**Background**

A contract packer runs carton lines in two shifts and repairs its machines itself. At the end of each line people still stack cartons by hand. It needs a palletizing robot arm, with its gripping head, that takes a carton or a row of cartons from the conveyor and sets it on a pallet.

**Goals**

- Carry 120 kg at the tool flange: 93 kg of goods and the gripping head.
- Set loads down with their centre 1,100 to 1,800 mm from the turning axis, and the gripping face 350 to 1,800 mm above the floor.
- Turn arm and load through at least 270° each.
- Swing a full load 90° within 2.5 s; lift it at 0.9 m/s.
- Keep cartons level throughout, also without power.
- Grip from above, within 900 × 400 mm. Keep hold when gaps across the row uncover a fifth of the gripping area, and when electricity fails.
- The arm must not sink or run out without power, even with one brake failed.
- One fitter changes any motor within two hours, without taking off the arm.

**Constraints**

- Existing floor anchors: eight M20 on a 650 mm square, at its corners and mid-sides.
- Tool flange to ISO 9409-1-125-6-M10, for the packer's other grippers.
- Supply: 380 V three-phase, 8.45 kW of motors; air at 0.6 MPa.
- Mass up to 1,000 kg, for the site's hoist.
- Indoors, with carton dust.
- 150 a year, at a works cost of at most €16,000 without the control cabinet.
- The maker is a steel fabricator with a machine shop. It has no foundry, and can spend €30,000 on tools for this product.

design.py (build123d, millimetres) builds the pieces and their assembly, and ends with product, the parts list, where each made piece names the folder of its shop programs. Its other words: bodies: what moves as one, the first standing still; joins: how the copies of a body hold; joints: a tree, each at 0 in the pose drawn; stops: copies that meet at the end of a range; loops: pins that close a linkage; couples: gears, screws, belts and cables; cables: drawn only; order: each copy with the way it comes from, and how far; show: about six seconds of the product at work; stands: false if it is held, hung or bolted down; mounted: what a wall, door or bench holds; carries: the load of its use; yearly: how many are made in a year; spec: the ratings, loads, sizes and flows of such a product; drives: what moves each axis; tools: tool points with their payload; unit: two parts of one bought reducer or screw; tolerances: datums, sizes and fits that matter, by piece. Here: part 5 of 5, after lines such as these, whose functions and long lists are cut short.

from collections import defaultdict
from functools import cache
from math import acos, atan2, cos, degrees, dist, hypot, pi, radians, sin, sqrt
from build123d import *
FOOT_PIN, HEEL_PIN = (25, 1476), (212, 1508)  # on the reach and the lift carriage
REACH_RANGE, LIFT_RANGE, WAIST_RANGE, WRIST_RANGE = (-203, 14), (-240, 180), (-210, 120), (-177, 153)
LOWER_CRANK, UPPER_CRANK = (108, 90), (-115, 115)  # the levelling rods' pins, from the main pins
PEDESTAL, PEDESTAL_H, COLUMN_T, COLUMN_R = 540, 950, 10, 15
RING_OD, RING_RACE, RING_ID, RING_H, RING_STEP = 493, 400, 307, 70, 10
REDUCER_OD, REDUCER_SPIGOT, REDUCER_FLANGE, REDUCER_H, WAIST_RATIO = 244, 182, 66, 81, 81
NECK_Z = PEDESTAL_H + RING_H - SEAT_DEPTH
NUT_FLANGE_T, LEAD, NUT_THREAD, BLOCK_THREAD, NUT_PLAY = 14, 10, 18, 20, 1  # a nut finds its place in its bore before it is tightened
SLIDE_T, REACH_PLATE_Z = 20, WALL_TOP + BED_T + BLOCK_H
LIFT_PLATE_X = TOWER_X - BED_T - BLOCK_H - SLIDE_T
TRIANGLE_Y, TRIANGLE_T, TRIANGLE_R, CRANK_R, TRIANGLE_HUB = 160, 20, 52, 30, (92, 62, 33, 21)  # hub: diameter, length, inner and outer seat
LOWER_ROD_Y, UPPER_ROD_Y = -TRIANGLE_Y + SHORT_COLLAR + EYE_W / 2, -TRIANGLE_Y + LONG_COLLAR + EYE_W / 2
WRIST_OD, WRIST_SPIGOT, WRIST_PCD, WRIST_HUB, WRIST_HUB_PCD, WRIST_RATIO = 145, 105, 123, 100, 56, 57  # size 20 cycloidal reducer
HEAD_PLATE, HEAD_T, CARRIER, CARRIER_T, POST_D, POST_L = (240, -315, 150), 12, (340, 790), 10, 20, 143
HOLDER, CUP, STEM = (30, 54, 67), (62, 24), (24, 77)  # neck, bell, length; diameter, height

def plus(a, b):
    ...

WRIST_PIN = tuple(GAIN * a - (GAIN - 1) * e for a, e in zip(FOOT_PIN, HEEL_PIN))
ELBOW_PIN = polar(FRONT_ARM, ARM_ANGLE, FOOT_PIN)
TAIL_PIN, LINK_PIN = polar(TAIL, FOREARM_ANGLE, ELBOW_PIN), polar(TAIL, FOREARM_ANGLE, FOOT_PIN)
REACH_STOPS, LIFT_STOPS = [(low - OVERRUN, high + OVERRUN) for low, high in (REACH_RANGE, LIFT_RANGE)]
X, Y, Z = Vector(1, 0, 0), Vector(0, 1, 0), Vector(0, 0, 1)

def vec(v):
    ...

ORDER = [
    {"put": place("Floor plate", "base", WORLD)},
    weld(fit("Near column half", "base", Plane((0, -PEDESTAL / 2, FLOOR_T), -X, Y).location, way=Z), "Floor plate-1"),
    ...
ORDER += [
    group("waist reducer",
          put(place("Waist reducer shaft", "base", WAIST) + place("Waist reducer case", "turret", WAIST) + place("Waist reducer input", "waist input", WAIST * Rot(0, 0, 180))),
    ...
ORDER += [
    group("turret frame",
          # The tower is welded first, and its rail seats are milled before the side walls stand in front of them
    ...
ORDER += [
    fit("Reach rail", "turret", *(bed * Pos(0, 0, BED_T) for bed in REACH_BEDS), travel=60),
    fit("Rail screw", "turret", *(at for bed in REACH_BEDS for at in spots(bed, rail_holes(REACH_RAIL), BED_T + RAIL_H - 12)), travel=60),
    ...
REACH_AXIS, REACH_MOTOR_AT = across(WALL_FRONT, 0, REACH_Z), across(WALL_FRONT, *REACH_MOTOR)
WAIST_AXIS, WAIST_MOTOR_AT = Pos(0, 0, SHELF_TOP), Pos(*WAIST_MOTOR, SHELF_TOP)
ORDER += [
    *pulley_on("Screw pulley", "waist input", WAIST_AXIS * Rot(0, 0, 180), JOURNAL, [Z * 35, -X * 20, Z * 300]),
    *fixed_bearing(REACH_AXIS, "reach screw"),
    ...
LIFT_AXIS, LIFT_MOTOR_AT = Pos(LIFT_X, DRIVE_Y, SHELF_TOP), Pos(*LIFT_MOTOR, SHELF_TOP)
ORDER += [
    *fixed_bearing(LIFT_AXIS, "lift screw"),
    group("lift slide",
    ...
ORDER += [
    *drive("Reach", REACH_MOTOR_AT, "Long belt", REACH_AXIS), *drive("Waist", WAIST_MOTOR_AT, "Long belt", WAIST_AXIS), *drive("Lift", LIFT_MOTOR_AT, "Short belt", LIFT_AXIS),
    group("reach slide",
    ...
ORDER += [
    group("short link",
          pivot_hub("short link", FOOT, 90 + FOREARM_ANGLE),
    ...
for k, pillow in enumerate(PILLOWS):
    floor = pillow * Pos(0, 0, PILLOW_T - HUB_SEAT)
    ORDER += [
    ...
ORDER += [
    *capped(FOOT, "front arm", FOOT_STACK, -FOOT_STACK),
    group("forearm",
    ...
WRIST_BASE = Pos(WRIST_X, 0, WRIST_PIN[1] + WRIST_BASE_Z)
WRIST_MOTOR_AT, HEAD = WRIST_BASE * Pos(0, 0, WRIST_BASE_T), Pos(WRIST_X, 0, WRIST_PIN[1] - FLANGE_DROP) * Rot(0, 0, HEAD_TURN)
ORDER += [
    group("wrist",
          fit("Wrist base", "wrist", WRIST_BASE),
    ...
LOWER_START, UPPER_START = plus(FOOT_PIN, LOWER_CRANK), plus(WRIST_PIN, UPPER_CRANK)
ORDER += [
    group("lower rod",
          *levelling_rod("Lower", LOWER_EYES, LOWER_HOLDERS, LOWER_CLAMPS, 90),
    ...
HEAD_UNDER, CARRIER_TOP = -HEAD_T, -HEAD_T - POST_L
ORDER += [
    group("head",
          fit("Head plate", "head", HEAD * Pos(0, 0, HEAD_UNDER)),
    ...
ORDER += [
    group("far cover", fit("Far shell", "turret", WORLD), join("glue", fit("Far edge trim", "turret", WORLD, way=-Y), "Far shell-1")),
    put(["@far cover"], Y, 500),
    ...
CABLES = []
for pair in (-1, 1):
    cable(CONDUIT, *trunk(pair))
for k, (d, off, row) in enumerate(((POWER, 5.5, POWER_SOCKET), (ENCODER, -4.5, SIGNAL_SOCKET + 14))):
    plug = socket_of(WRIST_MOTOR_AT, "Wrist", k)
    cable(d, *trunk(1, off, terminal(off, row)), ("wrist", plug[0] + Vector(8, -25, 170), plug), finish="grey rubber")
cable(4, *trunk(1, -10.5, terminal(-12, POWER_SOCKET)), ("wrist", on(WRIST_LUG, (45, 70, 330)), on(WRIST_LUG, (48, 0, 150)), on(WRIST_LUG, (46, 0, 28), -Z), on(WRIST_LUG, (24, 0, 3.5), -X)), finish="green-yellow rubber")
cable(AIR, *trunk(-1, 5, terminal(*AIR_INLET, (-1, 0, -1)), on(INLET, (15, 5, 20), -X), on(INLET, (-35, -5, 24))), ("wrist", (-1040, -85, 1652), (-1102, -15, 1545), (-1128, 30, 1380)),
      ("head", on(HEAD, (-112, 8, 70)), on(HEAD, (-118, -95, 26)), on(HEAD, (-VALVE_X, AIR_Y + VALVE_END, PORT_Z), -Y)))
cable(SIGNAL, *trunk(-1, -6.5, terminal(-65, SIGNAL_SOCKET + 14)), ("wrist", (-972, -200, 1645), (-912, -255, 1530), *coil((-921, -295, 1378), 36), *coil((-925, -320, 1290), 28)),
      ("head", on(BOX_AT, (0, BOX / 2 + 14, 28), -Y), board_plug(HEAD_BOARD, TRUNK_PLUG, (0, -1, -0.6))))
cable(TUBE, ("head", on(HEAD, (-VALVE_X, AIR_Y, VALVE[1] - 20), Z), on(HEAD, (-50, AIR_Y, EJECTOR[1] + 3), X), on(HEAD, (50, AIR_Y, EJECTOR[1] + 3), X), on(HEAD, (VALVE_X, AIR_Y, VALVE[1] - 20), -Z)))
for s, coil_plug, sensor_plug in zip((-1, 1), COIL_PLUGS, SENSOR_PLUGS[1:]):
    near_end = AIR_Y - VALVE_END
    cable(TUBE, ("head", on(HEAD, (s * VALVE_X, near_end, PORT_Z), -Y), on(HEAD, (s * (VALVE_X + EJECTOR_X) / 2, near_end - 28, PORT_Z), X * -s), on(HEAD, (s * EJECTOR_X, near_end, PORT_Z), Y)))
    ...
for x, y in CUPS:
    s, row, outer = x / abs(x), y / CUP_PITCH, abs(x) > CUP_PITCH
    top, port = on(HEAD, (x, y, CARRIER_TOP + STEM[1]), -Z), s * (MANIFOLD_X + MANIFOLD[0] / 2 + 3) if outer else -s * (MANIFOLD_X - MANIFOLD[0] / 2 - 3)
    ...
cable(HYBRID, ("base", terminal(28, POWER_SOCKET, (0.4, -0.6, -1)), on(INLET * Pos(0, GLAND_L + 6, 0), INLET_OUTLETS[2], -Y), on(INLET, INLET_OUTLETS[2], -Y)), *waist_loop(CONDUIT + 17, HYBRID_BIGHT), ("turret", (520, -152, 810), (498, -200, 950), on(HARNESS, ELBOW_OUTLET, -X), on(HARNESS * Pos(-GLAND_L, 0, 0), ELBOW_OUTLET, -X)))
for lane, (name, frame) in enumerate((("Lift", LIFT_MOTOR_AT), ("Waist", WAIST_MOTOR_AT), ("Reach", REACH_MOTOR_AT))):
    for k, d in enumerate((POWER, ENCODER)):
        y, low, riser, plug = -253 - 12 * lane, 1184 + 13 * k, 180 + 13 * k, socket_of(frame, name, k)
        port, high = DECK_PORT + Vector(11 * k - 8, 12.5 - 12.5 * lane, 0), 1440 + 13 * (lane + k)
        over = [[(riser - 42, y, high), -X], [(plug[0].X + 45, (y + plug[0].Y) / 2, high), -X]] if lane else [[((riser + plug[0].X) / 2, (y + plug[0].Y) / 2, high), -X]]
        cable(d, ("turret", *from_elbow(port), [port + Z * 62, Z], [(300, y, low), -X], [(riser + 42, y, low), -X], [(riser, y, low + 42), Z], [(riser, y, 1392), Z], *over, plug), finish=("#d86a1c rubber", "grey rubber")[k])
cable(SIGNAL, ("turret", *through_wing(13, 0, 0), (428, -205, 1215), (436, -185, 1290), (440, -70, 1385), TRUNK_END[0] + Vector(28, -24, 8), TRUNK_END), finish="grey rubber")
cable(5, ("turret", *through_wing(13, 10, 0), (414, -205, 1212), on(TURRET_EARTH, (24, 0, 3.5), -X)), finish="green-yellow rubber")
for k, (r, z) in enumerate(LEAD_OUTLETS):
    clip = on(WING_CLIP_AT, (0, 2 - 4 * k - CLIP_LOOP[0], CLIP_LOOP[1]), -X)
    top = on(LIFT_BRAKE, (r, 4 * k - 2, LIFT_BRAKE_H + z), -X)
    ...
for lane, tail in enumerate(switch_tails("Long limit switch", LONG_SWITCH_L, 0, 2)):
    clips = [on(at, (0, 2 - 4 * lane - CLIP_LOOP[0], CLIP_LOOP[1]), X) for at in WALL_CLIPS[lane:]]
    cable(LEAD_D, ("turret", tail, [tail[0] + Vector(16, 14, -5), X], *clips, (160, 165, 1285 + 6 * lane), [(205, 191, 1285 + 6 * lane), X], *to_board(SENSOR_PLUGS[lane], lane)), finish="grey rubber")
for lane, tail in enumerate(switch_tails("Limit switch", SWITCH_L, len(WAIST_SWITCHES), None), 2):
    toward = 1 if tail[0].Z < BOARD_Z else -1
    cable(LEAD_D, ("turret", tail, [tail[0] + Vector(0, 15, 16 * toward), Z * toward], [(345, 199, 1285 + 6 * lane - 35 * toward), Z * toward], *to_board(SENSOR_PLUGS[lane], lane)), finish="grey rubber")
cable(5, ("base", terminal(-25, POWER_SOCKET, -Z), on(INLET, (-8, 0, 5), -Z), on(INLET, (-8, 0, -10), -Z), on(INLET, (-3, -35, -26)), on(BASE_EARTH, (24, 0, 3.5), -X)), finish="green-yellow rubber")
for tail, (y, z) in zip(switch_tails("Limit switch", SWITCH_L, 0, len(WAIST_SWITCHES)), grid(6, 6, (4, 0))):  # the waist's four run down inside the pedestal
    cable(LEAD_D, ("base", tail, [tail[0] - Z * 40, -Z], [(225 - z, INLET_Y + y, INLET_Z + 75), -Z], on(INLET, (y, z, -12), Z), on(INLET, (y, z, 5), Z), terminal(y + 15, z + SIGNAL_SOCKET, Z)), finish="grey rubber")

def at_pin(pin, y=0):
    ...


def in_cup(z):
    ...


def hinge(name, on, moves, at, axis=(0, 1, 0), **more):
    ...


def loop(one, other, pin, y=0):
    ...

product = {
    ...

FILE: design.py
    "joints": [
        hinge("waist", "base", "turret", (0, 0, PEDESTAL_H + RING_H / 2), Z, range=WAIST_RANGE),
        # Each slide runs its whole stroke, but not both at once in the far, low corner, where the front arm comes down on its two rests.
        # The controller cuts that corner off: the reach of 2250 holds down to a wrist height of 1000, then 2150 at 870, 2000 at 720 and 1400 at 420.
        # In the two high corners the links have 5 of reach to spare, so it comes up to them at a third of its speed. The ranges are listed without these limits
        {"name": "reach", "type": "slide", "on": "turret", "moves": "reach carriage", "at": [FOOT_PIN[0], 0, REACH_PLATE_Z], "axis": [1, 0, 0], "range": REACH_RANGE},
        {"name": "lift", "type": "slide", "on": "turret", "moves": "lift carriage", "at": [LIFT_PLATE_X + SLIDE_T, 0, HEEL_PIN[1]], "axis": [0, 0, 1], "range": LIFT_RANGE},
        hinge("shoulder", "reach carriage", "front arm", at_pin(FOOT_PIN)),
        hinge("elbow", "front arm", "forearm", at_pin(ELBOW_PIN)),
        hinge("heel", "lift carriage", "rear arm", at_pin(HEEL_PIN)),
        hinge("link pivot", "front arm", "short link", at_pin(FOOT_PIN)),
        hinge("triangle pivot", "front arm", "triangle", at_pin(ELBOW_PIN, -TRIANGLE_Y + TRIANGLE_HUB[1] / 2)),
        hinge("lower rod pivot", "reach carriage", "lower rod", at_pin(LOWER_START, LOWER_ROD_Y)),
        hinge("wrist pivot", "forearm", "wrist", at_pin(WRIST_PIN)),
        hinge("upper rod pivot", "triangle", "upper rod", at_pin(plus(ELBOW_PIN, UPPER_CRANK), UPPER_ROD_Y)),
        hinge("wrist", "wrist", "head", WRIST_BASE.position, Z, range=WRIST_RANGE),
        hinge("waist input", "turret", "waist input", (0, 0, NECK_Z), Z),
        hinge("waist motor", "turret", "waist motor", WAIST_MOTOR_AT.position, Z),
        hinge("reach screw", "turret", "reach screw", REACH_AXIS.position, X),
        hinge("reach motor", "turret", "reach motor", REACH_MOTOR_AT.position, X),
        hinge("lift screw", "turret", "lift screw", LIFT_AXIS.position, Z),
        hinge("lift motor", "turret", "lift motor", LIFT_MOTOR_AT.position, Z),
        hinge("wrist motor", "wrist", "wrist motor", WRIST_MOTOR_AT.position, Z),
    ],
    "loops": [
        loop("rear arm", "forearm", TAIL_PIN), loop("short link", "rear arm", LINK_PIN),
        loop("lower rod", "triangle", plus(ELBOW_PIN, LOWER_CRANK), LOWER_ROD_Y), loop("upper rod", "wrist", UPPER_START, UPPER_ROD_Y),
    ],
    "couples": [
        {"follows": "waist input", "drive": "waist", "ratio": -WAIST_RATIO, "between": ["Waist reducer input-1", "Waist reducer shaft-1"], "unit": True},
        {"follows": "reach screw", "drive": "reach", "ratio": -360 / LEAD, "between": ["Reach screw-1", "Reach nut-1"], "unit": True},
        {"follows": "lift screw", "drive": "lift", "ratio": -360 / LEAD, "between": ["Lift screw-1", "Lift nut-1"], "unit": True},
        {"follows": "wrist motor", "drive": "wrist", "ratio": WRIST_RATIO, "between": ["Wrist reducer input-1", "Wrist reducer hub-1"], "unit": True},
        {"follows": "reach motor", "drive": "reach screw", "between": ["Motor pulley-1", "Screw pulley-2"], "belt": "Long belt-1"},
        {"follows": "lift motor", "drive": "lift screw", "between": ["Motor pulley-3", "Screw pulley-3"], "belt": "Short belt-1"},
        {"follows": "waist motor", "drive": "waist input", "between": ["Motor pulley-2", "Screw pulley-1"], "belt": "Long belt-2"},
    ],
    # A slide's switch trips 1 past its range. From full speed its two brakes stop it within 12 more, so its two buffers, 10 past the range, give 3 of their 25 at most.
    # Loaded at full reach the turret has 950 kg m2, and its brake stops it from full speed in 50 deg. From each slow-down switch on, the safety relay holds it under a ramp
    # that ends at 40 deg/s, so the buffer, 0.8 deg past the range, meets 230 J and 40 kN at most; lug and block bear 89 kN without yielding.
    # The wrist has the controller's limits, and its brake stops the loaded head within 40 deg.
    "stops": [
        {"joint": "reach", "at": REACH_STOPS[0], "between": ["Reach plate-1", "Slide buffer-1"]},
        {"joint": "reach", "at": REACH_STOPS[1], "between": ["Reach nut block-1", "Slide buffer-5"]},
        {"joint": "lift", "at": LIFT_STOPS[0], "between": ["Lift plate-1", "Slide buffer-3"]},
        {"joint": "lift", "at": LIFT_STOPS[1], "between": ["Lift plate-1", "Slide buffer-7"]},
    ],
    # Motor torque times ratio, at 0.8 for the reducers and 0.9 for the screws; the drives limit the waist's peak to its reducer's, and the lift's to its bearings'.
    # The lift holds 12.8 kN at worst, or 18 N m at its screw: its two brakes give 32 and 40 N m there, so either holds alone. The reach's give 32 and 25 N m against 10.
    "drives": [
        {"joint": "waist", "by": ["Waist motor-1", "Waist motor shaft-1"], "rated": 995, "peak": 2695, "speed": 110, "brake": True},
        {"joint": "reach", "by": ["Reach motor-1", "Reach motor shaft-1"], "rated": 6750, "peak": 13500, "speed": 205, "brake": True},
        {"joint": "lift", "by": ["Lift motor-1", "Lift motor shaft-1"], "rated": 16900, "peak": 26000, "speed": 205, "brake": True},
        {"joint": "wrist", "by": ["Wrist motor-1", "Wrist motor shaft-1"], "rated": 109, "peak": 250, "speed": 300, "brake": True},
    ],
    # 120 kg at the flange, less the head's own mass
    "tools": [{"on": "Cup carrier-1", "at": vec((HEAD * Pos(0, 0, CARRIER_TOP - CARRIER_T)).position), "payload_kg": 93}],
    "carries": [{"on": ["Cup carrier-1"], "newtons": 910}],
    # Supply and signals, all from the cabinet through the base connector:
    #   380 V three-phase, behind a 20 A breaker: four servo drives in the cabinet, each with its power cable (4 x 2.5 mm2 and a brake pair) and its encoder cable (5 V, 0.2 A).
    #     Lift 3.8 kW, 22 A peak; waist 2.4 kW, 19 A; reach 1.5 kW, 13 A: hybrid cable, turret connector. Wrist 0.75 kW, 7 A: far conduit.
    #   24 V, 10 A: the four motor brakes (0.8 A each, from their drives), the two screw brakes and their encoders, and the two signal boards, each with its 2 A fuse.
    #     Screw brakes (0.9 and 1.25 A): the safety relay's own outputs, switched in both leads, with varistors, so that they close in 30 ms; hybrid cable.
    #     Screw encoders (40 mA each): the safety relay, which compares each screw with its motor, and closes all brakes when they differ by a tenth of a turn; hybrid cable.
    #     Turret board: inputs for the four limit switches of the slides. Its supply stays on in a stop.
    #     Head board (near conduit): inputs for the two vacuum switches, and MOSFETs for the two valves (0.1 A each).
    #     The waist's two end switches and two slow-down switches go straight to the base connector, and on to the safety relay.
    #   Earth: a wire and a screw of its own each for pedestal, turret frame and wrist.
    #   Air, 0.6 MPa: inlet on the base connector, near conduit, valves, ejectors, manifolds, cups. The suction valve is normally open, so the cups hold when power fails,
    #     and the ejectors' non-return valves keep the vacuum when the air does. An open cup leaks 4 l/min: with four open on each manifold, the other 28 hold 4.4 kN.
    #   The stop buttons and the gate switch are on the cabinet: their safety relay has the drives stop at peak torque, then cuts them and the brakes' 24 V.
    #   The gate's lock is shut by a spring and opened by 24 V, which the cabinet gives only once the load is set down and the cups are blown off.
    "cables": CABLES,
    "tolerances": {"together": [["End plate", "Cross plate"], ["Brake plate", "Tower pad"]]},  # their dowel holes are reamed at assembly
    "order": ORDER,
    "show": [
        {"move": {"lift": 50, "reach": -40}, "seconds": 0.6},
        {"move": {"lift": -100, "reach": -60}, "seconds": 1.2},
        {"move": {"waist": 100, "wrist": -102, "reach": -150}, "seconds": 1.9},
        {"move": {"lift": 20}, "seconds": 0.9},
        {"move": {"lift": -80}, "seconds": 0.8},
        {"move": {"waist": 0, "wrist": 0, "reach": 0, "lift": 0}, "seconds": 1.9},
    ],
    "stands": False,
    "mounted": ["Floor plate-1"],  # by eight M20 anchors, which belong to the site
    "spec": {"grams": 827000, "volts": 380, "watts": 8450, "mates": [["Tool flange-1", "PCD 125"]],
             "flows": [{"of": "air", "bar": 0.6, "in": in_cup(-CARRIER_T - HOLDER[2]), "out": in_cup(STEM[1] - 2), "bore": 4}]},
}
